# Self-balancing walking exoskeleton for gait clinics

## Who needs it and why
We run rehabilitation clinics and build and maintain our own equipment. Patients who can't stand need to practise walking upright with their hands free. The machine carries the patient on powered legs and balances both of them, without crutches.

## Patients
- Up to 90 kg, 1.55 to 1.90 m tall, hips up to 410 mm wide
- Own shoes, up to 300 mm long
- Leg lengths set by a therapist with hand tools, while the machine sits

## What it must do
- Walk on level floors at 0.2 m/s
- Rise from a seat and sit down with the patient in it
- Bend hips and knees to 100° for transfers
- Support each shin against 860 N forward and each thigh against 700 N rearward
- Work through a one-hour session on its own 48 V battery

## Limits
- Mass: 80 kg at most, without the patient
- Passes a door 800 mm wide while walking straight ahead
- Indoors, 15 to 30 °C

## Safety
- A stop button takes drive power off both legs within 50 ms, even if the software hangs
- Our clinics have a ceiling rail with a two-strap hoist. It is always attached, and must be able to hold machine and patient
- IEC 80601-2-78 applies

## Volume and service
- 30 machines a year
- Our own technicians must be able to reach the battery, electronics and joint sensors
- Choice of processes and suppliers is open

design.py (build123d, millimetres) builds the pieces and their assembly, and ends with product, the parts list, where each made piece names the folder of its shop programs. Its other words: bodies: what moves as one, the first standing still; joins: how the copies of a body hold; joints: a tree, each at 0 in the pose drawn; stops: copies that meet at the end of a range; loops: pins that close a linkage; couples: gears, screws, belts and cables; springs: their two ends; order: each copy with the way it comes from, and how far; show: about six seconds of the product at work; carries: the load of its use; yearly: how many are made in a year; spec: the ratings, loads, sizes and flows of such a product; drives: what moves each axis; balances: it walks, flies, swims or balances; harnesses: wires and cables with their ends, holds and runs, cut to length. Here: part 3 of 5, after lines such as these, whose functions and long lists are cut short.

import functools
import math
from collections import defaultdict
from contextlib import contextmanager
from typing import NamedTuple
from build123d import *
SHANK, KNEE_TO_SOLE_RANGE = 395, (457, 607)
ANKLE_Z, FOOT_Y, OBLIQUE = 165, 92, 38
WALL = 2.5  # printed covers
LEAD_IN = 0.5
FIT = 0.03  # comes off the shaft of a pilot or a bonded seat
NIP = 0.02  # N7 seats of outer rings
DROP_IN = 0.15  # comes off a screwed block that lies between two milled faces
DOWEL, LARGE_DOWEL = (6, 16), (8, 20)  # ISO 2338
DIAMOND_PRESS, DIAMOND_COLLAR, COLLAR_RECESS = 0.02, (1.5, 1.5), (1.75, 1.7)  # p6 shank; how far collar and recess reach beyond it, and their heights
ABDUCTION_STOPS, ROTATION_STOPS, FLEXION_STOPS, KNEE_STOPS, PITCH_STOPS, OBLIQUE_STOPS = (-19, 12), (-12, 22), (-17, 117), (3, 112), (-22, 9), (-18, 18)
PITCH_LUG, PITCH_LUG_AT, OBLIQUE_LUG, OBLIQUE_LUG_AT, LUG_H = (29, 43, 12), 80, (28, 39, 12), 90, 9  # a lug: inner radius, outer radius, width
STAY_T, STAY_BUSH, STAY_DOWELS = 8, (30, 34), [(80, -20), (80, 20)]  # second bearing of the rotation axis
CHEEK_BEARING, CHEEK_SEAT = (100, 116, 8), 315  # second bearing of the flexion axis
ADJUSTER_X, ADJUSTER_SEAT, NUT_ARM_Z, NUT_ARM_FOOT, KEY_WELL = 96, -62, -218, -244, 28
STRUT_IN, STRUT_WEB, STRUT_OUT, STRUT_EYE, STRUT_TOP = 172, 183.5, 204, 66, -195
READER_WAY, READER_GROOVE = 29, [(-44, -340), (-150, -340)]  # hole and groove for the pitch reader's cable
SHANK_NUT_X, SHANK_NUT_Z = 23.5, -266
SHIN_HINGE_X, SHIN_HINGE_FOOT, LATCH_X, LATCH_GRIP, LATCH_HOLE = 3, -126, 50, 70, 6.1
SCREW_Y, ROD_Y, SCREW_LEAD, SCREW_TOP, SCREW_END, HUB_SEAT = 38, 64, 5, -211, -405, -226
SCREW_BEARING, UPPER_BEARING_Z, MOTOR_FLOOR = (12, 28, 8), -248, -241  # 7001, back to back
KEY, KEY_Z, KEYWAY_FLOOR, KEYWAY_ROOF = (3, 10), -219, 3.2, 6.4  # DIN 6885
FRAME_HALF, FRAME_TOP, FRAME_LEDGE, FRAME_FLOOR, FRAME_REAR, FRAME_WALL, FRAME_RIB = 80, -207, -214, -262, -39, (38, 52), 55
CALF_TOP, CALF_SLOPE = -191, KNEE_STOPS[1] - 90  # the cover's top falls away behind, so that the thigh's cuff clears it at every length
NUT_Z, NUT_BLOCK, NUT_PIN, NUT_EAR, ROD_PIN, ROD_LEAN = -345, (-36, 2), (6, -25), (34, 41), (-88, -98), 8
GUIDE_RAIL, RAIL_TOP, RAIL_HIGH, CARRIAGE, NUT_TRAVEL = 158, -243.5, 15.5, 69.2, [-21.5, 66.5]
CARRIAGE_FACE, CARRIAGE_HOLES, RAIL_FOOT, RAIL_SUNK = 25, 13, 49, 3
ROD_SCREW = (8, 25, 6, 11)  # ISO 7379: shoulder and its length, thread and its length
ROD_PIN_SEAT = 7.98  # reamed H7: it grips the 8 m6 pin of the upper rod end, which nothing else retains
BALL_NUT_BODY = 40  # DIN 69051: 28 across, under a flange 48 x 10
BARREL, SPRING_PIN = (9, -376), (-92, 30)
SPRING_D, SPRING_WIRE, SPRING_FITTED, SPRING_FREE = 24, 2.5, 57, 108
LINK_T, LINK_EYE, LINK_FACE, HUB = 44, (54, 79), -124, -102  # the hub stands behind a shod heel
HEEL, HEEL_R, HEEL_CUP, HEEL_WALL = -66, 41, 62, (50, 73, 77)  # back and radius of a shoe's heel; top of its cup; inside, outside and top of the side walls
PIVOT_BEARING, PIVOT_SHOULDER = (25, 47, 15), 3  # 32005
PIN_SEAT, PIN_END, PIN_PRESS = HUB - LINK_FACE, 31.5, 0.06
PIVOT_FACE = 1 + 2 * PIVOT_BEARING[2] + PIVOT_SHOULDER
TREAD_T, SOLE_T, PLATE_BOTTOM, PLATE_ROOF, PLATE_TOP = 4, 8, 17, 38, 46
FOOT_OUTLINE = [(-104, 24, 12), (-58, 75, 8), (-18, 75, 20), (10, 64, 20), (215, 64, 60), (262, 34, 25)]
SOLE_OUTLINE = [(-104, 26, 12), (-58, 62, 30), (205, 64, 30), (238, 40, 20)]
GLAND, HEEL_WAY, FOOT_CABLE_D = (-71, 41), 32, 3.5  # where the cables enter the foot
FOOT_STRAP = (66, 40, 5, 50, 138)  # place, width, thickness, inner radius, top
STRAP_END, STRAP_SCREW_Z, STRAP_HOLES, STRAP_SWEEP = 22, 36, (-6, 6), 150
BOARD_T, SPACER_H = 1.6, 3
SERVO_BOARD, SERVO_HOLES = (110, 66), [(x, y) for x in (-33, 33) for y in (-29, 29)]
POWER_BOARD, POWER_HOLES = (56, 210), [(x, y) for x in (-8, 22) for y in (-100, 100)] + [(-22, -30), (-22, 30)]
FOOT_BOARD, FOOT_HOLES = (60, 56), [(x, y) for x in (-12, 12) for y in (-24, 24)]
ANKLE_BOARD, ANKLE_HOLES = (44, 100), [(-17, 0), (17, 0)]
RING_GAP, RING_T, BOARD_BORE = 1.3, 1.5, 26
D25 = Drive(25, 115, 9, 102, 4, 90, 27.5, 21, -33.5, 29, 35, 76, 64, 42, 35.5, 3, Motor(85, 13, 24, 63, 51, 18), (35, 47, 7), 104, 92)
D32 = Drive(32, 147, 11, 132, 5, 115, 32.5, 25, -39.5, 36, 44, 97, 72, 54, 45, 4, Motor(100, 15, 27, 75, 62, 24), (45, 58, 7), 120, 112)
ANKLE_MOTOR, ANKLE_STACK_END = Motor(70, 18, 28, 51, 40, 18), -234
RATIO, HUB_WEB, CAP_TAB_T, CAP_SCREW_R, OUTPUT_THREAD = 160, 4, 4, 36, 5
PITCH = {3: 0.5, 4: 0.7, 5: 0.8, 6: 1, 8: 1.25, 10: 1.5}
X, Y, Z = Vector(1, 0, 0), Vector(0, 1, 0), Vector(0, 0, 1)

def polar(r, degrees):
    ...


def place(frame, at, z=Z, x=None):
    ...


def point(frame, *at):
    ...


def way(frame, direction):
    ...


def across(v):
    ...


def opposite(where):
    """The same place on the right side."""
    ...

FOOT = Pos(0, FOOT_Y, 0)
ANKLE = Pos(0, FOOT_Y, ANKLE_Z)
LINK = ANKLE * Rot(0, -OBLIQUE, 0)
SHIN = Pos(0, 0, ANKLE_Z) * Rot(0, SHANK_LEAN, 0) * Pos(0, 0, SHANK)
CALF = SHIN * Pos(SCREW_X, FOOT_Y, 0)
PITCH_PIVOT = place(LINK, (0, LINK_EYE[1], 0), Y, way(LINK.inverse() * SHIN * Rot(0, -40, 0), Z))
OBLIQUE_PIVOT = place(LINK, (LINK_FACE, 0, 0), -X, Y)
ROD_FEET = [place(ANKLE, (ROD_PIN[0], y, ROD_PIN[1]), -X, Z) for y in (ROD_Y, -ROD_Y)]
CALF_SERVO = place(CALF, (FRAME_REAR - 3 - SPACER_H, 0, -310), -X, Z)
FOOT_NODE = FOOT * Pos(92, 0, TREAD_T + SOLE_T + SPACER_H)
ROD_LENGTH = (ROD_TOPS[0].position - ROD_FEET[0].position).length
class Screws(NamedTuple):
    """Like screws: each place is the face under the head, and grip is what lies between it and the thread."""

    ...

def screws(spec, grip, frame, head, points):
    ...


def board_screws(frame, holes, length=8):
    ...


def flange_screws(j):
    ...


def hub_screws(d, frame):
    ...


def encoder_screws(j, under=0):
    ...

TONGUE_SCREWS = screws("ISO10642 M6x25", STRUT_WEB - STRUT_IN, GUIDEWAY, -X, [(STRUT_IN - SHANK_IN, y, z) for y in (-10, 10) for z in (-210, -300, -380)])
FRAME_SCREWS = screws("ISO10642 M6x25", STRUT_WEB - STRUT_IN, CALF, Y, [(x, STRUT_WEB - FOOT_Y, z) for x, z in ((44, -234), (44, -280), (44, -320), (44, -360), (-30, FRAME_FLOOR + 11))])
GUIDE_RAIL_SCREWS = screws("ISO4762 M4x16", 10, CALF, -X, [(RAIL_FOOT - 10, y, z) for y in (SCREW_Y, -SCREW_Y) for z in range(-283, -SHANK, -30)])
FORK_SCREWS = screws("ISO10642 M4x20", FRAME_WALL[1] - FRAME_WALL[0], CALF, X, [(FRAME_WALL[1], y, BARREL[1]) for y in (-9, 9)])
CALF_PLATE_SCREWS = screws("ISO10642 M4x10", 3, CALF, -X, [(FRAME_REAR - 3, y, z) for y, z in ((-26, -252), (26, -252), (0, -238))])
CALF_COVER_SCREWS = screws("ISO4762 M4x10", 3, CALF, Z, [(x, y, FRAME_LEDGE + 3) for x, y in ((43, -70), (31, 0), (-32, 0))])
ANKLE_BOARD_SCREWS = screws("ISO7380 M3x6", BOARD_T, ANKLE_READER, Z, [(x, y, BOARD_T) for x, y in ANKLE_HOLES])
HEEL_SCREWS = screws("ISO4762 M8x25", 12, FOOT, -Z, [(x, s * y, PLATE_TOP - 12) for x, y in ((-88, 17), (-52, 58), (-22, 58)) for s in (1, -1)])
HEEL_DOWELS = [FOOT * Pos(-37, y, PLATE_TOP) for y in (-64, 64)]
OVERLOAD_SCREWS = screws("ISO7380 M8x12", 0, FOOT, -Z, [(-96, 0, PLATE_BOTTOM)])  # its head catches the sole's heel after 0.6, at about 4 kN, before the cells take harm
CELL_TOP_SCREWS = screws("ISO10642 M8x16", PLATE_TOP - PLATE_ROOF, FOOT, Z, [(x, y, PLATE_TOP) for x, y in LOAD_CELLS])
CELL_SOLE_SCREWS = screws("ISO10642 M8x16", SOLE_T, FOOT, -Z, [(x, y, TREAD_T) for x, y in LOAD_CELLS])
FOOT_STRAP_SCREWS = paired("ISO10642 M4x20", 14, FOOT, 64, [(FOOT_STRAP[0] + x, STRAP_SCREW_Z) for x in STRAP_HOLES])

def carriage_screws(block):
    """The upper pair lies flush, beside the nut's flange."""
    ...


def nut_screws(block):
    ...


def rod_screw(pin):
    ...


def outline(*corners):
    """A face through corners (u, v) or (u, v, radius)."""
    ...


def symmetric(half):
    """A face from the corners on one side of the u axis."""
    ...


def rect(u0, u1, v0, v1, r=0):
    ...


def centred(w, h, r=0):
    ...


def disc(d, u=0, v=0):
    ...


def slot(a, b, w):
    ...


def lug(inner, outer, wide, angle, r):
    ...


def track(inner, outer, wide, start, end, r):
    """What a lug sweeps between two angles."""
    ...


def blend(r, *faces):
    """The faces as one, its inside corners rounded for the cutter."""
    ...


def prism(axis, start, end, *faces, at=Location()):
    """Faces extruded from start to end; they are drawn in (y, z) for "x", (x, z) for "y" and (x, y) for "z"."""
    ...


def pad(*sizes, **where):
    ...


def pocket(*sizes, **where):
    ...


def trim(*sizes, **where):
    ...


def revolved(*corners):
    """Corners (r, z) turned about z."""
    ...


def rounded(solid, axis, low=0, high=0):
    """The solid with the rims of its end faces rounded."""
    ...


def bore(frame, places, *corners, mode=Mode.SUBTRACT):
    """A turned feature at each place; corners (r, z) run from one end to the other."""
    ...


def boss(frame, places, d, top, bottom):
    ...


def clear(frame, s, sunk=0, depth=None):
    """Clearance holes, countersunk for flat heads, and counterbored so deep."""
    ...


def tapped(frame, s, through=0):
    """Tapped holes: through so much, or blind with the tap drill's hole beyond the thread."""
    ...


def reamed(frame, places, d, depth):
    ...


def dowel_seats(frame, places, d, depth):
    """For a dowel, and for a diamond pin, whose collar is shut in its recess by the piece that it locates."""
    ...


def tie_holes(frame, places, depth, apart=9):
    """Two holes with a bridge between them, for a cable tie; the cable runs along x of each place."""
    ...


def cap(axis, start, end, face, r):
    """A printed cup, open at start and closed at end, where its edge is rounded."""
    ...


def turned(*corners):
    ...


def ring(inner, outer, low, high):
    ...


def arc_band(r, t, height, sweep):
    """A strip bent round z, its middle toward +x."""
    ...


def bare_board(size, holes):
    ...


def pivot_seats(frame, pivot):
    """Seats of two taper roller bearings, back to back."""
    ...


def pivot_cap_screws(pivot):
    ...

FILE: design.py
@functools.cache
def make_shank_strut():
    with BuildPart() as part:
        eye, hole = Pos(0, -SHANK) * Rot(0, 0, 130) * pivot_outline(), point(SHIN.inverse() * PITCH_PIVOT, READER_WAY, 0, 0)
        pad("y", STRUT_IN, STRUT_OUT, blend(6.5, eye, outline((-146, STRUT_TOP - 15, 3), (-110, STRUT_TOP, 3), (-54, STRUT_TOP, 3), (-54, -243), (22, -378), (0, -SHANK), (-20, -SHANK), (-54, -372, 6.5), (-75, -SHANK), (-146, -SHANK, 3))))
        pad("y", STRUT_OUT, STRUT_OUT + 1, eye)
        pocket("y", STRUT_WEB, STRUT_OUT, rect(-160, -54, -410, -180), rect(-160, -30, -250, -180))
        (inner, outer, wide), upright = PITCH_LUG, PITCH_LUG_AT + OBLIQUE
        pocket("y", STRUT_IN, STRUT_IN + LUG_H, Pos(0, -SHANK) * track(inner - 0.5, outer + 1, wide, upright - PITCH_STOPS[1], upright - PITCH_STOPS[0], 3.2))
        pivot_seats(SHIN, PITCH_PIVOT)
        pocket("y", STRUT_IN, STRUT_OUT + 1, disc(5.5, hole.X, hole.Z))
        pocket("y", STRUT_IN, STRUT_IN + 4, slot(*READER_GROOVE, 6.4))
        pocket("y", STRUT_IN, STRUT_IN + 14, slot((hole.X, hole.Z), READER_GROOVE[0], 6.4))
        tapped(SHIN, pivot_cap_screws(PITCH_PIVOT))
        clear(SHIN, TONGUE_SCREWS)
        clear(SHIN, FRAME_SCREWS)
    return part.part


# Ankle actuators
def both_legs(s):
    """The calf's pieces serve either leg."""
    return s._replace(places=s.places + [CALF * opposite(CALF.inverse() * p) for p in s.places if abs(p.position.Y - FOOT_Y) > 1])


LEDGE_TIES = [place(CALF, (44, y, FRAME_LEDGE), Z, Y) for y in (SCREW_Y, -SCREW_Y)]  # one for either leg


def make_calf_frame():
    (inner, outer), upper, lower = FRAME_WALL, UPPER_BEARING_Z, FRAME_FLOOR + SCREW_BEARING[2]
    stator, seat = ANKLE_MOTOR.od / 2, (SCREW_BEARING[1] - NIP) / 2
    with BuildPart() as part:
        pad("z", FRAME_FLOOR, FRAME_LEDGE, rect(FRAME_REAR, outer, -FRAME_HALF, FRAME_HALF))
        pad("z", FRAME_LEDGE, FRAME_TOP, *[disc(9, *at) for at in ANKLE_HOLES])
        pad("x", inner, outer, rect(-FRAME_HALF, FRAME_HALF, -SHANK, FRAME_FLOOR))
        pocket("x", inner, outer, rect(-17, 17, -357, -284, 14))
        for s in (1, -1):  # each rail lies against the outer edge of its groove, and its carriage rises into a window under the motor
            pad("x", outer, FRAME_RIB, rect(s * (SCREW_Y - 21), s * (SCREW_Y + 21), -SHANK, FRAME_FLOOR - 8))
            pocket("x", inner, RAIL_FOOT - RAIL_SUNK, rect(s * (SCREW_Y - 18), s * (SCREW_Y + 18), -420, FRAME_FLOOR, 8.2))
            pocket("x", inner, RAIL_FOOT, rect(s * (SCREW_Y - 9.5), s * (SCREW_Y + 7.5), -420, FRAME_FLOOR, 8.2))
            pocket("x", 19.5, outer, rect(s * (SCREW_Y - 21), s * (SCREW_Y + 21), FRAME_FLOOR - 8, RAIL_TOP + 0.5, 5.2))
            pocket("z", MOTOR_FLOOR + 3, FRAME_LEDGE, outline((-14, s * FRAME_HALF), (FRAME_REAR, s * FRAME_HALF), (FRAME_REAR, s * 55)))  # cables
            pocket("x", FRAME_REAR, FRAME_REAR + 2, rect(s * 42, s * 100, -244, -200, 8.2))  # room for the ties, behind the plate and under the ledge
            pocket("x", inner - 0.5, outer, slot((s * SCREW_Y - 3, FRAME_LEDGE - 6.5), (s * SCREW_Y + 3, FRAME_LEDGE - 6.5), 6.4))
        pocket("z", FRAME_FLOOR, MOTOR_FLOOR - 3, *[rect(-23, 15, s * 57, s * 75, 6.5) for s in (1, -1)], rect(-23, 15, -19, 19, 6.5))
        bore(CALF, [CALF * Pos(0, y, 0) for y in (SCREW_Y, -SCREW_Y)], (stator + LEAD_IN, FRAME_LEDGE), (stator, FRAME_LEDGE - LEAD_IN), (stator, ANKLE_STACK_END), (stator - 1, ANKLE_STACK_END), (stator - 1, MOTOR_FLOOR),
             (seat + LEAD_IN, MOTOR_FLOOR), (seat, MOTOR_FLOOR - LEAD_IN), (seat, upper), (seat - 2, upper), (seat - 2, lower), (seat, lower), (seat, FRAME_FLOOR + LEAD_IN), (seat + LEAD_IN, FRAME_FLOOR))
        tapped(CALF, GUIDE_RAIL_SCREWS, through=FRAME_RIB - RAIL_FOOT)
        for s in (both_legs(FRAME_SCREWS), both_legs(CALF_COVER_SCREWS), CALF_PLATE_SCREWS, ANKLE_BOARD_SCREWS):
            tapped(CALF, s)
        tie_holes(CALF, LEDGE_TIES, 5)
        clear(CALF, FORK_SCREWS)
    return part.part


CALF_TIES = [place(CALF, (FRAME_REAR - 3, s * y, z), -X, (0, -s * lean, 1)) for y, z, lean in ((38, -387, 0.6), (44, -315, 0)) for s in (-1, 1)]
TRUNK_TIES = [place(CALF, (FRAME_REAR - 3, y, -229), -X, Y) for y in (48, -48)]  # one for either leg


def make_calf_plate():
    with BuildPart() as part:
        pad("x", FRAME_REAR - 3, FRAME_REAR, rect(-54, 54, -SHANK, -220, 4))
        clear(CALF, CALF_PLATE_SCREWS)
        tapped(CALF, board_screws(CALF_SERVO, SERVO_HOLES), through=3)
        tie_holes(CALF, CALF_TIES + TRUNK_TIES, 3)
    return part.part


def make_parallel_key():
    wide, long = KEY
    with BuildPart() as part:
        pad("x", KEYWAY_FLOOR, KEYWAY_FLOOR + wide, Pos(0, KEY_Z) * centred(wide, long, wide / 2))
    return part.part


def make_ball_screw():
    end, key = (10 - FIT) / 2, make_parallel_key()
    with BuildPart() as part:
        add(revolved((0, SCREW_END), (7, SCREW_END), (8, SCREW_END + 1), (8, FRAME_FLOOR), (6, FRAME_FLOOR), (6, HUB_SEAT), (end, HUB_SEAT), (end, SCREW_TOP - LEAD_IN), (end - LEAD_IN, SCREW_TOP), (0, SCREW_TOP)))
        add(key, mode=Mode.SUBTRACT)
    return part.part


def make_ball_nut():
    r, seat = 14 - FIT / 2, NUT_BLOCK[1]
    with BuildPart() as part:
        add(revolved((8.2, seat - BALL_NUT_BODY), (r, seat - BALL_NUT_BODY), (r, seat), (24, seat), (24, seat + 10), (8.2, seat + 10)))
        trim("z", seat - BALL_NUT_BODY, seat + 10, centred(40, 60))
        clear(Location(), nut_screws(Location()), depth=10)
    return part.part

@functools.cache
def make_nut_block():
    """Its fork holds the rod beside the screw, where the rod's line passes the middle of the carriage."""
    (x, z), (low, top), (gap, ear), (flush, sunk) = NUT_PIN, NUT_BLOCK, NUT_EAR, carriage_screws(Location())
    with BuildPart() as part:
        pad("z", low, top, rect(-19, CARRIAGE_FACE, -18, 18, 1))
        pad("z", top, CARRIAGE_HOLES + 6, outline((CARRIAGE_FACE - flush.grip, -18), (CARRIAGE_FACE, -18, 1), (CARRIAGE_FACE, 18, 1), (CARRIAGE_FACE - flush.grip, 18)))
        pad("z", low, 2 * z - low, outline((-19, 17), (x + 9, 17), (x + 9, ear, 2), (-19, ear, 6)))
        pocket("z", low, top, rect(x - 13, 40, 18, gap, 4.2))
        reamed(Location(), [Pos(0, 0, top)], 28, top - low)
        reamed(Location(), [place(Location(), (x, ear, z), Y)], ROD_PIN_SEAT, ear - 8)
        clear(Location(), flush)
        clear(Location(), sunk, sunk=50)
        tapped(Location(), nut_screws(Location()))
    return part.part


def rail_section(play=0):
    return symmetric([(RAIL_FOOT - x - play * (x == RAIL_HIGH), y + play) for x, y in ((0, 7.5), (6, 7.5), (8, 5.5), (11, 5.5), (13, 7.5), (RAIL_HIGH, 7.5))])


def make_guide_rail():
    with BuildPart() as part:
        pad("z", RAIL_TOP - GUIDE_RAIL, RAIL_TOP, rail_section())
        clear(CALF * Pos(0, SCREW_Y, 0), GUIDE_RAIL_SCREWS, sunk=6)
    return part.part


CARRIAGE_THREADS = [(y * CARRIAGE_HOLES, z * CARRIAGE_HOLES) for y in (1, -1) for z in (1, -1)]


def make_carriage():
    with BuildPart() as part:
        pad("x", CARRIAGE_FACE, RAIL_FOOT - 4, centred(34, CARRIAGE, 1))
        pocket("z", -CARRIAGE, CARRIAGE, rail_section(0.05))
        pocket("x", CARRIAGE_FACE, CARRIAGE_FACE + 7.5, *[disc(4, *at) for at in CARRIAGE_THREADS])
    return part.part


def hub_blank():
    seat, hole, top, low = (ANKLE_MOTOR.bore - FIT) / 2, 5, SCREW_TOP - 1, ANKLE_STACK_END - 2
    return revolved((hole, top), (seat - LEAD_IN, top), (seat, top - LEAD_IN), (seat, low), (seat + 2, low), (seat + 2, low - 2), (15, low - 2), (15, HUB_SEAT), (hole + 0.3, HUB_SEAT), (hole, HUB_SEAT + 0.3))


def make_ankle_rotor_hub():
    with BuildPart() as part:
        add(hub_blank())
        pocket("z", HUB_SEAT, SCREW_TOP, rect(0, KEYWAY_ROOF, -KEY[0] / 2, KEY[0] / 2))
    return part.part


def make_rod_end():
    with BuildPart() as part:
        pad("y", -4.5, 4.5, disc(22))
        pad("z", -36, -9.5, disc(12.5))
        with BuildSketch(Plane.XY.offset(-36)):
            RegularPolygon(7, 6, major_radius=False)
        extrude(amount=5)
        pocket("z", -36, -20, disc(8))
        Sphere(7.97, mode=Mode.SUBTRACT)
    return part.part


def make_rod_end_ball():
    with BuildPart() as part:
        Sphere(7.94)
        trim("y", -6, 6, centred(20, 20))
        pocket("y", -6, 6, disc(8))
    return part.part


def make_rod_screw():
    """Its ground shoulder sits in a reamed seat, so that the thread isn't bent."""
    d, shoulder, thread, length = ROD_SCREW
    with BuildPart() as part:
        add(revolved((0, -shoulder - length), (thread / 2 - 0.7, -shoulder - length), (thread / 2, 0.7 - shoulder - length), (thread / 2, -shoulder), ((d - FIT) / 2, -shoulder), ((d - FIT) / 2, 0), (6.5, 0), (6.5, 5.5), (0, 5.5)))
        with BuildSketch(Plane.XY.offset(5.5)):
            RegularPolygon(2, 6, major_radius=False)
        extrude(amount=-3.3, mode=Mode.SUBTRACT)
    return part.part


def make_push_rod():
    neck, end = ROD_LENGTH / 2 - 43, ROD_LENGTH / 2 - 23.5
    half = [(3.2, end), (4, end - 0.8), (4, neck), (5.5, neck)]  # M8 at both ends
    return turned((0, end), *half, *[(r, -z) for r, z in reversed(half)], (0, -end))


def make_spring_fork():
    x, z = BARREL
    with BuildPart() as part:
        pad("y", -17.5, 17.5, outline((x - 11, z - 11, 11), (FRAME_WALL[0], z - 11), (FRAME_WALL[0], z + 11), (x - 11, z + 11, 11)))
        pocket("z", z - 11, z + 11, rect(-20, x + 15, -13, 13, 3.2))
        pocket("y", -17.5, 17.5, disc(14, x, z))
        tapped(CALF, FORK_SCREWS)
    return part.part


def barrel_blank():
    return Rot(90, 0, 0) * revolved((0, -17.5), (6.5, -17.5), (6.97, -17), (6.97, 17), (6.5, 17.5), (0, 17.5))


def make_spring_barrel():
    with BuildPart() as part:
        add(barrel_blank())
        pocket("z", 4, 8, centred(20, 25))
        pocket("z", -8, 8, disc(6.1))
    return part.part


def make_spring_seat():
    return turned((3.1, 0), (12, 0), (12, 3.5), (9.2, 3.5), (9.2, 7.5), (8.7, 8), (3.1, 8))


def make_spring():
    return ring(SPRING_D - 2 * SPRING_WIRE, SPRING_D, 0, SPRING_FITTED)


SPRING_TOP = place(CALF, (BARREL[0], 0, BARREL[1]))
SPRING_EYE = LINK * Pos(SPRING_PIN[0], 0, SPRING_PIN[1])
SPRING_SPAN = (SPRING_TOP.position - SPRING_EYE.position).length
PULL_ROD = round(SPRING_SPAN + SPRING_FITTED + 20)


def make_pull_rod():
    with BuildPart() as part:
        pad("y", -3.5, 3.5, disc(13))
        pad("z", 4, PULL_ROD, disc(6))
        pocket("y", -3.5, 3.5, disc(6.05))
    return part.part


def calf_body(less=0):
    rear, front, top = FRAME_REAR - 23 + less, FRAME_RIB + 3 - less, CALF_TOP - less
    with BuildPart(mode=Mode.PRIVATE) as part:
        pad("y", -FRAME_HALF - 4 + less, FRAME_HALF + 30, outline((rear, -SHANK - less), (front, -SHANK - less), (front, top, 7 - less), (0, top, 30 - less), (rear, top + rear * math.tan(math.radians(CALF_SLOPE)), 7 - less)))
        fillet(part.faces().sort_by(Axis.Y)[0].edges().sort_by(Axis.Z)[1:], 5 - less)
        for y in (-56, -19, 19, 56):  # ribs toward the calf
            add(rounded(prism("z", 6 - SHANK + less, -200 - less, disc(30 - 2 * less, FRAME_WALL[1] - 2, y)), Axis.Z, 12 - less, 12 - less))
    return part.part


@functools.cache
def make_calf_cover():
    with BuildPart() as part:
        add(calf_body())
        with BuildPart(mode=Mode.SUBTRACT):
            add(calf_body(WALL))
            bore(CALF, CALF_COVER_SCREWS.places, (6, 25), (6, -CALF_COVER_SCREWS.grip))
        pocket("y", FRAME_HALF - 0.3, 200, centred(400, 900))
        pocket("z", CALF_TOP - 5, CALF_TOP, slot((44, -20), (44, 100), 12))  # the leg's cable
        clear(CALF, CALF_COVER_SCREWS, sunk=25)
    return part.part


# Ankle and foot
def pivot_outline():
    """Round about the pin, drawn out over the encoder's reader."""
    with BuildSketch(mode=Mode.PRIVATE) as sketch:
        a, b = polar(STRUT_EYE / 2 - 2, 68), (36, 20)
        add([disc(STRUT_EYE - 4), outline(a, (*b, 12), (b[0], -b[1], 12), (a[0], -a[1]))])
    return sketch.sketch.face()


def make_pivot_cap():
    with BuildPart() as part:
        cap("z", PIVOT_FACE, 44, pivot_outline(), 3.5)
        s = pivot_cap_screws(Location())
        boss(Location(), s.places, 8, 1, -s.grip)
        clear(Location(), s, sunk=6)
        pocket("y", -40, 40, slot((READER_WAY, 30), (READER_WAY, 36.5), 5))  # the reader's cable, to either side
    return part.part


def make_pivot_pin(stock=0):
    """Its screw clamps head, link, both cones and their spacer into one stack. stock: left for grinding."""
    r, head = PIVOT_BEARING[0] / 2 + stock, -PIN_SEAT - 3
    with BuildPart() as part:
        add(revolved((0, head), (17, head), (17.5, head + 0.5), (17.5, -PIN_SEAT), (r + PIN_PRESS / 2, -PIN_SEAT), (r + PIN_PRESS / 2, 0), (r, 1), (r, PIN_END - LEAD_IN - stock), (r - LEAD_IN - stock, PIN_END), (0, PIN_END)))
        tapped(Location(), pin_screw(Location()))
    return part.part


def pin_screw(pivot):
    return screws("ISO10642 M10x25", 40 - PIN_END, pivot, Z, [(0, 0, 40)])


def make_pivot_washer():
    spigot, seat = (PIVOT_BEARING[0] - FIT) / 2, 13 - FIT / 2
    return turned((5.5, PIN_END + 0.5), (spigot - 0.3, PIN_END + 0.5), (spigot, PIN_END + 0.8), (spigot, PIVOT_FACE), (17, PIVOT_FACE), (17, 36), (seat, 36), (seat, 39.5), (12.5, 40), (11.2, 40), (5.5, 34.3))


def make_pivot_spacer(stock=0):
    """Between the cones; ground to suit its pair, for 0.5 kN of preload."""
    return ring(PIVOT_BEARING[0] + 0.1, 35, 0, PIVOT_SHOULDER + stock)


def make_bearing_cup():
    return turned((19.8, 0), (23.5, 0), (23.5, 11.5), (22.7, 11.5))


def make_bearing_cone():
    return turned((12.5, 0), (19.75, 0), (22.65, 11.5), (17.5, 13), (17.5, 15), (12.5, 15))


def make_pivot_reader():
    with BuildPart() as part:
        pad("z", PIVOT_FACE, 40, rect(18, 33, -7, 7, 1))
    return part.part


@functools.cache
def make_ankle_link():
    """It curves round the shoe's heel, clear of it over the whole travel of the oblique axis."""
    (inner, outer), (u, w), r, half, level = LINK_EYE, SPRING_PIN, PIVOT_BEARING[0] / 2, LINK_T / 2, LINK.inverse() * ANKLE
    with BuildPart() as part:
        pad("z", -half, half, outline((0, outer), (-58, outer, 20), (LINK_FACE, 33), (LINK_FACE, -24), (u + 8, -24), (u + 8, 16, 11), (-30, inner, 20), (0, inner)))
        pocket("z", -150, 50, outline((HEEL - 3, -60), (60, -60), (60, inner), (HEEL - 3, inner, HEEL_R - 2)), at=level)
        pocket("z", -150, 50, outline((-140, 56), (-82.5, 43.5, 11), (-79, 90), (-140, 90)), at=level * Rot(0, -ROD_LEAN, 0))
        pad("y", inner, outer, blend(6.5, disc(STRUT_EYE - 8), rect(-26, 0, -half, half)))
        pad("y", outer - 10, outer, blend(6.5, disc(STRUT_EYE - 8), lug(0, *PITCH_LUG[1:], PITCH_LUG_AT, 3)))
        pad("y", outer, outer + LUG_H, lug(*PITCH_LUG, PITCH_LUG_AT, 3))  # stop lugs, which run in strut and heel bracket
        pad("x", LINK_FACE, LINK_FACE + 8, outline((-24, -half), (0, -half), (33, 0), (33, 28, 8), (15, 42, 20), (-15, 42, 20), (-33, 28, 8)))  # covers the bracket's track
        pad("x", LINK_FACE - LUG_H, LINK_FACE, lug(*OBLIQUE_LUG, OBLIQUE_LUG_AT, 3))
        pad("z", half, w + 7, rect(u - 7, u + 7, -11, 11, 2))
        pocket("z", half, w + 7, rect(u - 8, u + 8, -3.6, 3.6))
        pocket("y", -11, 11, disc(6, u, w))
        for pivot in (PITCH_PIVOT, OBLIQUE_PIVOT):
            boss(LINK, [pivot], 35, 1, 0)
            bore(LINK, [pivot], (r, 1), (r, LEAD_IN - PIN_SEAT), (r + LEAD_IN, -PIN_SEAT), (18, -PIN_SEAT), (18, -60))
    return part.part


def make_heel_bracket():
    """Housing of the oblique axis, heel cup and seats of both rods in one: the rods' pull doesn't pass through its screws"""
    slant, (inside, outside, top), seat = FOOT.inverse() * LINK, HEEL_WALL, ROD_PIN[0] + 8
    with BuildPart() as part:
        pad("x", LINK_FACE - PIVOT_FACE, LINK_FACE - 1, outline((36, -70), (36, 31, 22), (-36, 31, 22), (-36, -70)), at=slant)
        pad("x", LINK_FACE - LUG_H - 5, LINK_FACE - 1, outline((36, 0), (36, 28, 10), (16, 44, 22), (-16, 44, 22), (-36, 28, 10), (-36, 0)), at=slant)
        pocket("z", 0, PLATE_TOP, centred(400, 200))
        pad("z", PLATE_TOP, HEEL_CUP, symmetric([(-97, 36), (-93, 36, 6.5), (seat, inside - 3, 6.5), (seat, outside), (-12, outside)]))
        for y in (inside, -outside):
            pad("y", y, y + outside - inside, outline((seat, HEEL_CUP), (seat, top), (-60, top, 10), (-12, top - 10, 4), (-12, HEEL_CUP)))
        pocket("z", PLATE_TOP, top, symmetric([(HEEL, HEEL_R + 1, HEEL_R), (0, HEEL_R + 6)]))
        pivot_seats(FOOT, OBLIQUE_PIVOT)
        inner, outer, wide = OBLIQUE_LUG
        pocket("x", LINK_FACE - 1 - LUG_H, LINK_FACE, track(inner - 0.5, outer + 1, wide, *[OBLIQUE_LUG_AT + a for a in OBLIQUE_STOPS], 3.2), at=slant)
        for s in (1, -1):  # reader and gland change sides with the leg
            tapped(FOOT, pivot_cap_screws(OBLIQUE_PIVOT * Rot(0, 0, 90 - 90 * s)))
            pocket("z", PLATE_TOP, HEEL_CUP, disc(8, GLAND[0], s * GLAND[1]))  # M8
        tapped(FOOT, Screws(f"shoulder M{ROD_SCREW[2]}x{ROD_SCREW[1] + ROD_SCREW[3]}", ROD_SCREW[1], [rod_screw(pin) for pin in ROD_FEET]))
        reamed(FOOT, [pin * Pos(0, 0, -8) for pin in ROD_FEET], ROD_SCREW[0], 10)
        tapped(FOOT, HEEL_SCREWS)
        reamed(FOOT, [p * Rot(180, 0, 0) for p in HEEL_DOWELS], 6, 9.5)
    return part.part


def make_cable_gland():
    with BuildPart() as part:
        add(revolved((0, -6), (4, -6), (4, 0), (5, 0), (5, 15, 2), (0, 15)))
        for z, high in ((0, 3), (6, 6)):
            with BuildSketch(Plane.XY.offset(z)):
                RegularPolygon(5.5, 6, major_radius=False)
            extrude(amount=high)
        pocket("z", -6, 15, disc(FOOT_CABLE_D))
    return part.part


def make_footplate():
    x, wide, t, r, _ = FOOT_STRAP
    with BuildPart() as part:
        pad("z", PLATE_BOTTOM, PLATE_TOP, symmetric(FOOT_OUTLINE))
        fillet(part.faces().sort_by(Axis.Z)[-1].edges(), 3)
        pocket("y", -80, 80, outline((234, PLATE_BOTTOM), (270, PLATE_BOTTOM), (270, PLATE_BOTTOM + 36 * math.tan(math.radians(35)))))  # toe relief
        pocket("z", PLATE_BOTTOM, PLATE_ROOF, symmetric([(-77, 46, 7), (-10, 46, 7), (2, 56, 7), (36, 56, 7), (36, 40, 7), (96, 40, 7), (96, 58, 7), (222, 54, 20)]))
        pocket("z", PLATE_ROOF, PLATE_TOP - 4, rect(14, 168, 4, 36, 7), rect(14, 168, -36, -4, 7))
        pocket("z", STRAP_END - 1, PLATE_TOP, *[rect(x - wide / 2 - 5, x + wide / 2 + 5, s * (r - 6.5), s * (r + t), 4.2) for s in (1, -1)])
        pocket("z", PLATE_ROOF, PLATE_TOP, *[disc(9, GLAND[0], s * GLAND[1]) for s in (1, -1)])  # cables
        pocket("z", PLATE_BOTTOM, PLATE_ROOF, *[slot((-110, y), (-70, y), 8.4) for y in (HEEL_WAY, -HEEL_WAY)])
        for low, high in ((62, 66), (-66, -62)):
            pocket("y", low, high, slot((88, 32), (110, 32), 6.5))
        clear(FOOT, HEEL_SCREWS, sunk=20)
        clear(FOOT, CELL_TOP_SCREWS)
        clear(FOOT, FOOT_STRAP_SCREWS, depth=12)
        tapped(FOOT, OVERLOAD_SCREWS)
        dowel_seats(FOOT, HEEL_DOWELS, 6, 9.5)
    return part.part


def make_sole():
    with BuildPart() as part:
        pad("z", TREAD_T, TREAD_T + SOLE_T, symmetric(SOLE_OUTLINE))
        clear(FOOT, CELL_SOLE_SCREWS)
        tapped(FOOT, board_screws(FOOT_NODE, FOOT_HOLES, 10), through=SOLE_T)
    return part.part


def make_tread():
    with BuildPart() as part:
        pad("z", 0, TREAD_T, symmetric(SOLE_OUTLINE))
    return part.part


def make_load_cell():
    high = PLATE_ROOF - TREAD_T - SOLE_T
    return turned((4, 0), (16, 0), (16, high - 4), (8, high - 3), (8, high), (4, high), (4, high - 11), (0, high - 11), (0, 11), (4, 11))


def make_foot_strap():
    """Padded webbing, from the inner side over the instep; its free end carries the buckle."""
    x, wide, t, r, top = FOOT_STRAP
    centre = top - r - t
    with BuildPart() as part:
        pad("x", x - wide / 2, x + wide / 2, rect(-r - t, -r, STRAP_END, centre))
        add(place(Location(), (x, 0, centre), X, (0, *polar(1, 180 - STRAP_SWEEP / 2))) * arc_band(r, t, wide, STRAP_SWEEP))
        pocket("y", -80, 0, *[disc(5, x + u, STRAP_SCREW_Z) for u in STRAP_HOLES])
    return part.part


def make_strap_clamp():
    """Two screws draw it against the end of a strap"""
    with BuildPart() as part:
        pad("z", 0, 4, rect(-FOOT_STRAP[1] / 2, FOOT_STRAP[1] / 2, -9, 9, 2))
        pocket("z", 0, 4, *[disc(4, u) for u in STRAP_HOLES])  # M4
    return part.part


def make_ladder_strap():
    x, _, t, r, top = FOOT_STRAP
    centre, out = top - r - t, r + t
    with BuildPart() as part:
        pad("x", x - 13, x + 13, outline((r, STRAP_END), (out, STRAP_END), (out, PLATE_TOP + 12), (r, PLATE_TOP + 2)))
        pad("x", x - 13, x + 13, rect(out, out + 2, PLATE_TOP + 2, centre), *[rect(out, out + 3.5, z, z + 3) for z in range(PLATE_TOP + 4, centre - 2, 7)])
        add(place(Location(), (x, 0, centre), X, (0, *polar(1, 42))) * arc_band(out, 2, 26, 84))
        for a in (6, 14, 22, 30, 78):
            pad("x", x - 13, x + 13, Pos(0, centre) * Rot(0, 0, a) * rect(out + 1, out + 3.5, -1.5, 1.5))
        pocket("y", 0, 80, *[disc(4.5, x + u, STRAP_SCREW_Z) for u in STRAP_HOLES])
    return part.part


def make_ratchet_buckle():
    """Lever and pawl are left out"""
    x, _, t, r, top = FOOT_STRAP
    centre, out = top - r - t, r + t
    with BuildPart() as part:
        pad("x", x - 17, x + 17, Pos(0, centre) * lug(out - 5, out + 9, 30, 55, 3))
        pocket("x", x - 17, x + 17, disc(2 * out, 0, centre))
        pocket("x", x - 13.3, x + 13.3, disc(2 * out + 4, 0, centre))
    return part.part


# Boards
def make_servo_board():
    return bare_board(SERVO_BOARD, SERVO_HOLES)


def make_power_board():
    return bare_board(POWER_BOARD, POWER_HOLES)


def make_foot_board():
    return bare_board(FOOT_BOARD, FOOT_HOLES)


def make_ankle_encoder_board():
    return bare_board(ANKLE_BOARD, ANKLE_HOLES)


# Standard parts
@functools.cache
def make_screw(spec):
    s = Screws(spec, 0, [])
    r, tip = s.d / 2, [(0, -s.length), (0.38 * s.d, -s.length), (s.d / 2, 0.12 * s.d - s.length)]
    socket = {3: 5.5, 4: 7, 5: 8.5, 6: 10, 8: 13, 10: 16}.get(s.d, 0) / 2
    head = {"ISO4762": [(r, 0), (socket, 0), (socket, s.d)], "ISO10642": [(r, -0.62 * s.d), (1.12 * s.d, 0)], "ISO7380": [(r, 0), (0.95 * s.d, 0), (0.95 * s.d, 0.12 * s.d), (0.5 * s.d, 0.55 * s.d)],
            "TAPPING": [(r, 0), (0.95 * s.d, 0), (0.95 * s.d, 0.4 * s.d), (0.6 * s.d, 0.7 * s.d)]}[spec.split()[0]]
    with BuildPart() as part:
        add(revolved(*tip, *head, (0, head[-1][1])))
        with BuildSketch(Plane.XY.offset(head[-1][1])):
            RegularPolygon((0.4 if spec.startswith("ISO4762") else 0.32) * s.d, 6, major_radius=False)
        extrude(amount=-0.4 * s.d, mode=Mode.SUBTRACT)
    return part.part


def make_nut(d, flats, high, collar=0):
    with BuildPart() as part:
        with BuildSketch():
            RegularPolygon(flats / 2, 6, major_radius=False)
        extrude(amount=high)
        if collar:
            pad("z", high, collar, disc(flats - 1))
        pocket("z", 0, collar or high, disc(d))
    return part.part


def make_spring_pin():
    with BuildPart() as part:
        add(revolved((1.8, 0), (2.4, 0), (3, 1.3), (3, 20.7), (2.4, 22), (1.8, 22)))
        pocket("z", 0, 22, rect(0, 4, -0.36, 0.36))
    return part.part


def make_latch_pin():
    """The two balls near its tip, which the button lets in, are left out"""
    tip = -LATCH_GRIP - 7
    return turned((0, tip), (2.1, tip), (3, tip + 0.9), (3, 0), (5, 0), (5, 2), (0, 2))


def make_latch_knob():
    return turned((0, 2), (9, 2, 1.5), (9, 15, 1.5), (3, 15), (3, 18.5, 0.6), (0, 18.5))


def make_pin(d, length):
    return turned((0, 0), (d / 2, 0), (d / 2, length), (0, length))


def make_diamond_pin(d):
    """Its shank is pressed in up to the collar. Its head bears on two narrow lands, at +y and -y, and is relieved along x"""
    (wider, thick), r, seat, land, waist = DIAMOND_COLLAR, (d - 0.02) / 2, (d + DIAMOND_PRESS) / 2, d / 6, 0.4 * d
    top = thick + d
    with BuildPart() as part:
        add(revolved((0, thick), (r, thick), (r, top - 1.5), (r - LEAD_IN, top), (0, top)))
        trim("z", thick, top, outline((waist, 0), (land, r), (-land, r), (-waist, 0), (-land, -r), (land, -r)))
        add(revolved((0, -d), (seat - LEAD_IN, -d), (seat, 1.5 - d), (seat, 0), (d / 2 + wider, 0), (d / 2 + wider, thick), (0, thick)))
    return part.part


# Pieces
GREY, DARK, VIOLET = "#4a4d55 paint", "#26272c plastic", "#5a32f0 paint"
ALLOY, PLATE, STEEL, BRONZE, NYLON = "aluminium 7075-T6", "aluminium 6061-T6", "alloy steel 42CrMo4", "phosphor bronze", "PA12"
HANDED = {"Hip link", "Hip yoke", "Hip carrier", "Thigh head", "Thigh cheek", "Thigh column", "Knee housing", "Cuff arm", "Shank", "Shin arm", "Shank strut", "Nut block", "Ankle link", "Back rail", "Handle base", "Handle", "Abduction cap", "Yoke cap", "Hip cap", "Hip cover", "Thigh cover", "Knee cover", "Calf cover"}
BRIDGES = [f"{which} backrest bridge" for which in ("Lower", "Middle", "Upper")]
PIECES = {}


def made(material, finish, *names, **more):
    for name in names:
        for full in [f"{side} {name.lower()}" for side in ("Left", "Right")] if name in HANDED else [name]:
            PIECES[full] = {"folder": full.lower().replace(" ", "_"), "material": material, "finish": finish, **more}


def bought(name, what, material, finish, grams, **more):
    PIECES[name] = {"bought": what, "material": material, "finish": finish, "grams": grams, **more}


def thread(d, start, end, male=False, pitch=None):
    return {"male": male, "d": d, "pitch": pitch or PITCH[d], "from": list(start), "to": list(end)}


made(ALLOY, GREY, "Pelvis beam", "Hip link", "Hip yoke", "Hip carrier", "Thigh head", "Thigh cheek", "Thigh sleeve", "Thigh lid", "Hip stay", "Tether bar", "Knee housing", "Cuff arm", "Shank", "Shin arm", "Thrust block", "Shank strut",
     "Calf frame", "Ankle link", "Heel bracket", "Footplate")
made(ALLOY, "dark grey anodised aluminium", "Gib", "Tongue", "Nut arm", "Nut block", "Spring fork", "Thigh column", "Hip stop", "Carrier lid", "Stop ring 25", "Stop ring 32")
made(PLATE, GREY, "Back rail", "Handle base", "Link lid", "Sole")
made(PLATE, "aluminium", "Back plate", "Thigh fin", "Calf plate", "Cap tab", "Cable tube 25", "Cable tube 32", "Spring seat")
made(ALLOY, "aluminium", "Rotor shaft 25", "Rotor shaft 32", "Ankle rotor hub", "Strap clamp")
made(STEEL, "blackened steel", "Pivot pin", "Pivot washer", "Pivot spacer", "Push rod")
made(BRONZE, "bronze", "Shank nut", "Spring barrel")
made("spring steel", "blackened steel", "Ankle spring")
made(NYLON, GREY, "Back hood", "Back shell", "Pelvis cover", "Abduction cap", "Yoke cap", "Hip cap", "Hip cover", "Thigh cover", "Knee cap", "Knee cover", "Calf cover", "Pivot cap", "Thigh shell")
made(NYLON, DARK, "Shin shell")
made(NYLON, VIOLET, "Handle")
made("ABS", GREY, "Backrest")
made(NYLON, DARK, *BRIDGES)
made("foam", "#3c3e45 plastic", "Thigh liner", "Shin liner")
made("fabric", "#3c3e45 plastic", "Thigh pad", "Foot strap")
made("fabric", "#4a4d55 plastic", "Shin band")
made("fabric", "#555861 plastic", "Thigh strap", "Thigh tab")
made("rubber NR", "black rubber", "Tread")
made("FR4", "green", "Servo board", "Power board", "Foot board", "Ankle encoder board", "Encoder board 25", "Encoder board 32")
PIECES["Nut arm"]["threads"] = [thread(10, (ADJUSTER_X, 0, NUT_ARM_Z), (ADJUSTER_X, 0, NUT_ARM_FOOT))]
PIECES["Shank nut"]["threads"] = [thread(8, (SHANK_NUT_X, 0, SHANK_NUT_Z - 9), (SHANK_NUT_X, 0, SHANK_NUT_Z + 9 - DROP_IN))]

for d, rating, grams in ((D25, "high torque, 140 N m average, 229 N m peak", (1428, 420, 200)), (D32, "216 N m average, 372 N m peak", (3060, 900, 400))):
    unit = f"strain wave reducer, sealed hollow unit {d.size} with crossed roller bearing, {RATIO} to 1, {rating}"
    bought(f"Reducer case {d.size}", unit, "alloy steel", "grey steel", grams[0])
    bought(f"Reducer output {d.size}", unit, "bearing steel", "bright steel", grams[1], threads=[thread(OUTPUT_THREAD, (*polar(d.output_circle / 2, a), d.face), (*polar(d.output_circle / 2, a), d.face - 9)) for a in range(0, 360, 30)])
    bought(f"Wave generator {d.size}", unit, "alloy steel", "bright steel", grams[2], threads=[thread(d.input_thread, (*polar(d.input_circle / 2, a), d.end), (*polar(d.input_circle / 2, a), d.end + 5)) for a in range(0, 360, 60)])
    for part in ("inner", "outer"):
        bought(f"Tail bearing {d.size} {part} ring", "thin section ball bearing {} x {} x {}, sealed".format(*d.bearing), "bearing steel", "ground steel", round(0.42 * d.bearing[0]))
    bought(f"Motor encoder ring {d.size}", f"nonius code ring for iC-MU150, 64 and 63 pole pairs, on a steel carrier, bore {d.motor.bore}", "steel and bonded ferrite", "black plastic", 22)
    bought(f"Joint encoder ring {d.size}", f"nonius code ring for iC-MU200, 32 and 31 pole pairs, on a steel carrier, bore {d.bearing[0]}", "steel and bonded ferrite", "black plastic", 13)
for size, motor, grams in ((25, "85 x 13, 48 V, 1.4 N m, 3.9 N m peak", (333, 120)), (32, "100 x 15, 48 V, 2.4 N m, 6.7 N m peak", (506, 177)), ("ankle", "70 x 18, 48 V, 1.25 N m, 3.5 N m peak", (272, 112))):
    bought(f"Stator {size}", f"frameless torque motor {motor}", "laminated silicon steel and copper", "copper", grams[0])
    bought(f"Rotor {size}", f"frameless torque motor {motor}", "steel ring with neodymium magnets", "nickel", grams[1])
bought("Ball screw", f"ball screw and nut 16 x 5, thread {FRAME_FLOOR - SCREW_END} long, 13.5 kN", "bearing steel", "bright steel", 252, threads=[thread(12, (0, 0, UPPER_BEARING_Z + SCREW_BEARING[2]), (0, 0, HUB_SEAT), True, 1)])
bought("Ball nut", f"ball screw and nut 16 x 5, thread {FRAME_FLOOR - SCREW_END} long, 13.5 kN", "bearing steel", "grey steel", 220)
for part in ("inner", "outer"):
    bought(f"Screw bearing {part} ring", "angular contact ball bearing 7001, 12 x 28 x 8, 30 degrees, sealed", "bearing steel", "ground steel", 11)
    bought(f"Cheek bearing {part} ring", "slim crossed roller bearing {} x {} x {}, sealed, 8.3 kN dynamic, 13.9 kN static".format(*CHEEK_BEARING), "bearing steel", "ground steel", 78)
bought("Parallel key", "round-ended key DIN 6885 A, 3 x 3 x 10", "steel C45", "bright steel", 0.66)
for name, d, length in (("Thigh screw", 10, 180), ("Shank screw", 8, 190)):
    bought(name, f"socket cap screw M{d} x {length}, threaded to the head", "alloy steel", "blackened steel", round(0.006 * d * d * length), threads=[thread(d, (0, 0, -2), (0, 0, -length), True)])
bought("Guide rail", f"profile rail 15 x {RAIL_HIGH} for roller carriages, {GUIDE_RAIL} long", "bearing steel", "ground steel", 250)
bought("Carriage", "profile rail roller carriage 15, low, 11.3 kN dynamic; static 25.8 kN, 240 N m roll, 210 N m pitch and yaw", "bearing steel", "ground steel", 190,
       threads=[thread(4, (CARRIAGE_FACE, y, z), (CARRIAGE_FACE + 7.5, y, z)) for y, z in CARRIAGE_THREADS])
bought("Cable gland", "cable gland M8 x 1.25, for cables of 3 to 5", "brass, nickel plated", "nickel", 9, threads=[thread(8, (0, 0, 0), (0, 0, -6), True)])
bought("Rod screw", "socket shoulder screw ISO 7379, 8 x 25, M6, class 12.9", "alloy steel", "blackened steel", 17, threads=[thread(ROD_SCREW[2], (0, 0, -ROD_SCREW[1]), (0, 0, -ROD_SCREW[1] - ROD_SCREW[3]), True)])
bought("Rod end", "female rod end M8, right-hand, bore 8, 10 kN", "zinc steel", "blackened steel", 33, threads=[thread(8, (0, 0, -36), (0, 0, -20))])
bought("Rod end ball", "female rod end M8, right-hand, bore 8, 10 kN", "bearing steel", "chrome", 10)
bought("Rod end spacer", "hardened spacer sleeve 8.2 x 10.4 x 2", "steel", "zinc steel", 0.5)
bought("Pull rod", f"swing bolt DIN 444 M6 x {PULL_ROD}", "steel", "blackened steel", 37, threads=[thread(6, (0, 0, PULL_ROD - 24), (0, 0, PULL_ROD), True)])
bought("Spring pin", "slotted spring pin ISO 8752 6 x 22, heavy duty", "spring steel", "blackened steel", 2.9)
for name, d, grams in (("Diamond pin", DOWEL[0], 3), ("Large diamond pin", LARGE_DOWEL[0], 6.4)):
    bought(name, f"diamond locating pin {d} with collar, hardened and ground, shank p6, head g6", "steel", "ground steel", grams)
bought("Screw encoder magnet", "encoder magnet 8 x 2, magnetised across", "neodymium", "nickel", 0.8)
bought("Bearing cup", "taper roller bearing 32005, 25 x 47 x 15", "bearing steel", "ground steel", 36)
bought("Bearing cone", "taper roller bearing 32005, 25 x 47 x 15", "bearing steel", "ground steel", 78)
bought("Pivot encoder ring", "magnetic encoder ring, bore 26", "bonded neodymium", "black plastic", 4)
for name, outlet in (("Pivot reader", "side"), ("Pitch reader", "base")):
    bought(name, f"absolute magnetic encoder reader, 3.3 V, PWM output, with a PUR cable from its {outlet}", "potted plastic", "black plastic", 3)
bought("Load cell", "load cell 32 x 26, 5 kN, safe to 7.5 kN, 350 ohm bridge, M8 both ends, with leads", "stainless steel", "stainless steel", 95, threads=[thread(8, (0, 0, 0), (0, 0, 11)), thread(8, (0, 0, 26), (0, 0, 15))])
for name, material, finish, grams in (("Latch pin", "stainless steel 304", "stainless steel", 19), ("Latch knob", "pa6", "black plastic", 4)):
    bought(name, f"ball lock pin 6 x {LATCH_GRIP}, round handle, stainless, 16 kN double shear", material, finish, grams)
for name, material, grams in (("Ladder strap", "TPU", 14), ("Ratchet buckle", "pa6", 12)):
    bought(name, "ladder strap 26 wide with ratchet buckle", material, "#55565e plastic", grams)
bought("Tether eye", "swivel eye bolt M8 x 14, 300 kg in any direction", "alloy steel", "blackened steel", 50, threads=[thread(8, (0, 0, 0), (0, 0, -14), True)])
bought("Stay bush", f"plain bearing bush {STAY_BUSH[0]} x {STAY_BUSH[1]} x {STAY_T}, steel lined with PTFE", "steel", "bronze", 12)
bought("Brake resistor", "aluminium-housed resistor 10 ohm, 600 J in 5 s, with a built-in thermal fuse for 150 C and leads", "aluminium", "gold anodised aluminium", 16)
bought("Board spacer", "aluminium spacer 3.2 x 6 x 3", "aluminium", "aluminium", 0.2)
bought("Battery", "lithium-ion battery pack 13S3P 48 V 10.5 Ah, 30 A, with protection, thermistor and XT60 socket", "cells in a PC-ABS V0 case", "blue plastic", 2250)
bought("Computer", "real-time control computer with heat sink and two CAN-FD ports, 12 V 15 W", "aluminium", "black paint", 310)
bought("Fan", "axial fan 50 x 50 x 15, 12 V 1.5 W", "pbt, glass-filled", "black plastic", 31)
bought("Keypad", "membrane keypad, three keys and charge gauge, self-adhesive", "polyester", "#41434a plastic", 6)
bought("Power key", "dome key 19 mm, momentary, self-adhesive", "polyester", "#41434a plastic", 2)
bought("Stop button", "latching mushroom stop switch with M16 bush, two opening contacts, 3 A", "pa6", "red plastic", 16, threads=[thread(16, (0, 0, -9.5), (0, 0, -0.5), True, 1)])
bought("Stop button nut", "panel ring nut M16 x 1", "pa6", "grey plastic", 1.5, threads=[thread(16, (0, 0, 0), (0, 0, 4), pitch=1)])
bought("Charge socket", "panel socket GX16, 2 pins with solder cups, 125 V, 7 A", "zinc alloy, nickel plated", "nickel", 11.7, threads=[thread(16, (0, 0, -3), (0, 0, 8.5), True, 1)])
bought("Charge socket nut", "panel nut M16 x 1, 18 across flats", "brass, nickel plated", "nickel", 1.4, threads=[thread(16, (0, 0, 0), (0, 0, 2), pitch=1)])
bought("Operator panel", "operator's control panel, six keys, 12 V, CAN", "ABS", GREY, 110)

# Assembly: what goes where, in the order in which it is fitted
PLACES, BODIES = defaultdict(list), defaultdict(list)

STEPS, JOINS, JOINTS, STOPS, COUPLES, LOOPS, DRIVES, SPRINGS = [[]], [], [], [], [], [], [], []


class Side:
    """Fits pieces on one side; places and ways are given for the left one."""

    def __init__(self, name):
        self.name, self.copies = name, {}

    def at(self, where):
        return opposite(where) if self.name == "right" else where

    def vector(self, v):
        return [round(c, 5) for c in (across(v) if self.name == "right" else v)]

    def body(self, name):
        return name if name == "pelvis" else f"{self.name} {name}"

    def copy(self, piece, body, where):
        piece = f"{self.name.title()} {piece.lower()}" if piece in HANDED else piece
        PLACES[piece].append(self.at(where))
        BODIES[self.body(body)].append(f"{piece}-{len(PLACES[piece])}")
        return BODIES[self.body(body)][-1]

    def step(self, copies, origin=None, travel=60):
        STEPS[-1].append({"put": copies, **({"from": self.vector(origin), "travel": travel} if origin else {})})
        return copies

    def put(self, piece, body, where, origin=None, travel=60, join=None):
        """origin: the way that it comes from, in its own frame."""
        copy = self.step([self.copy(piece, body, where)], origin and way(where, origin), travel)[0]
        if join:
            JOINS.append([copy, *join])
        return copy

    def fasten(self, s, body, sunk=0):
        piece = f"Screw {s.spec}"
        PIECES[piece] = {"bought": s.spec, "finish": "blackened steel"}
        by_way = defaultdict(list)
        for p in s.places:
            by_way[tuple(round(c, 6) for c in way(p, Z))].append(self.copy(piece, body, p))
        return [copy for head, copies in by_way.items() for copy in self.step(copies, Vector(head), s.length + 6 + sunk)]

    def board(self, piece, body, where, holes, length=8):
        self.step([self.copy("Board spacer", body, where * Pos(x, y, -SPACER_H)) for x, y in holes], way(where, Z), 10)
        copy = self.put(piece, body, where, Z, 20)
        self.fasten(board_screws(where, holes, length), body)
        return copy

    @contextmanager
    def group(self, name, origin, travel):
        STEPS.append([])
        yield
        steps = STEPS.pop()
        STEPS[-1].append({"group": f"{self.name} {name}", "steps": steps})
        self.step([f"@{self.name} {name}"], origin, travel)

    def joint(self, name, kind, on, moves, where, axis, handed=True, **more):
        """Hinges count alike on both sides; screws, which are right-handed on both, don't."""
        turn = -1 if self.name == "right" and kind == "hinge" and handed else 1
        JOINTS.append({"name": self.body(name), "type": kind, "on": self.body(on), "moves": self.body(moves), "at": self.vector(where.position), "axis": self.vector(way(where, axis) * turn), **more})
        return self.body(name)


def standard(name, spec):
    PIECES[name] = {"bought": spec}
    return name


def fit_drive(side, name, j, housing, fixed, moving, span, ratings):
    d, at, rotor, n = j.drive, j.housing, f"{name} rotor", j.drive.size
    stack = at * Pos(0, 0, d.stack_end)
    stator = side.put(f"Stator {n}", fixed, stack, Z, 90, (housing, "glue"))
    with side.group(f"{name} gear", way(at, Z), 90):
        _, output, generator = side.step([side.copy(f"Reducer case {n}", fixed, at), side.copy(f"Reducer output {n}", moving, j.output), side.copy(f"Wave generator {n}", rotor, at)])
        shaft = side.put(f"Rotor shaft {n}", rotor, at, -Z, 20)
        side.fasten(hub_screws(d, at), rotor)
        magnets = side.put(f"Rotor {n}", rotor, stack, -Z, 40, (shaft, "glue"))
        seat = at * Pos(0, 0, d.tail + 4.5)
        with side.group(f"{name} tail", way(at, -Z), 120):  # the bearing is pressed onto the tube by its inner ring, then into the shaft by its outer ring
            tube = side.put(f"Cable tube {n}", moving, j.output)
            outer, inner = side.step([side.copy(f"Tail bearing {n} outer ring", rotor, seat), side.copy(f"Tail bearing {n} inner ring", moving, seat)], way(at, -Z), 20)
        JOINS.extend([[inner, tube, "press"], [outer, shaft, "press"]])
        side.put(f"Joint encoder ring {n}", moving, at * Pos(0, 0, d.tail + RING_GAP), -Z, 10, (tube, "glue"))
    if j.peg:
        side.copies[f"{name} stop"] = side.put(f"Stop ring {n}", fixed, j.stop_ring, Z, 40)
    side.fasten(flange_screws(j), fixed)
    side.put(f"Motor encoder ring {n}", rotor, at * Pos(0, 0, d.tail + RING_GAP), -Z, 30, (shaft, "glue"))
    axis = side.joint(name, "hinge", fixed, moving, at, Z, range=span)
    COUPLES.append({"follows": side.joint(rotor, "hinge", fixed, rotor, at, Z), "drive": axis, "ratio": -RATIO, "between": [generator, output], "unit": True})
    DRIVES.append({"joint": axis, "by": [stator, magnets], **dict(zip(("rated", "peak", "speed"), ratings))})
    side.copies[f"{name} stator"] = stator
    return tube  # the flat drives it; a weak retaining compound takes up its play, and lets the link come off again


def fit_encoder(side, name, j, body, tabs=False):
    d, at = j.drive, j.housing
    side.copies[f"{name} encoder"] = side.put(f"Encoder board {d.size}", body, place(at, (0, 0, d.tail), -Z, X), Z, 40)
    if tabs:
        side.step([side.copy("Cap tab", body, at * Rot(0, 0, a) * Pos(CAP_SCREW_R, 0, d.tail - BOARD_T - CAP_TAB_T)) for a in range(45, 360, 90)], way(at, -Z), 10)
    side.fasten(encoder_screws(j, CAP_TAB_T * tabs), body)


def end_stops(side, name, *between):
    """Metal meets metal at both ends of the joint's range."""
    joint = next(j for j in JOINTS if j["name"] == side.body(name))
    STOPS.extend({"joint": joint["name"], "at": at, "between": list(between)} for at in joint["range"])


def fit_dowels(side, body, host, places, depth, large=True):
    """A round dowel locates; a diamond pin, relieved toward it, clocks the piece and takes up the scatter of their distance."""
    dowel, diamond, size = ("Large dowel", "Large diamond pin", LARGE_DOWEL) if large else ("Dowel", "Diamond pin", DOWEL)
    first, second = places
    clocked = place(Location(), second.position, way(second, Z), first.position - second.position)
    side.put(standard(dowel, "ISO2338 {}x{}".format(*size)), body, first * Pos(0, 0, -depth), Z, 24, (host, "press"))
    side.put(diamond, body, clocked * Pos(0, 0, -COLLAR_RECESS[1]), Z, 24, (host, "press"))
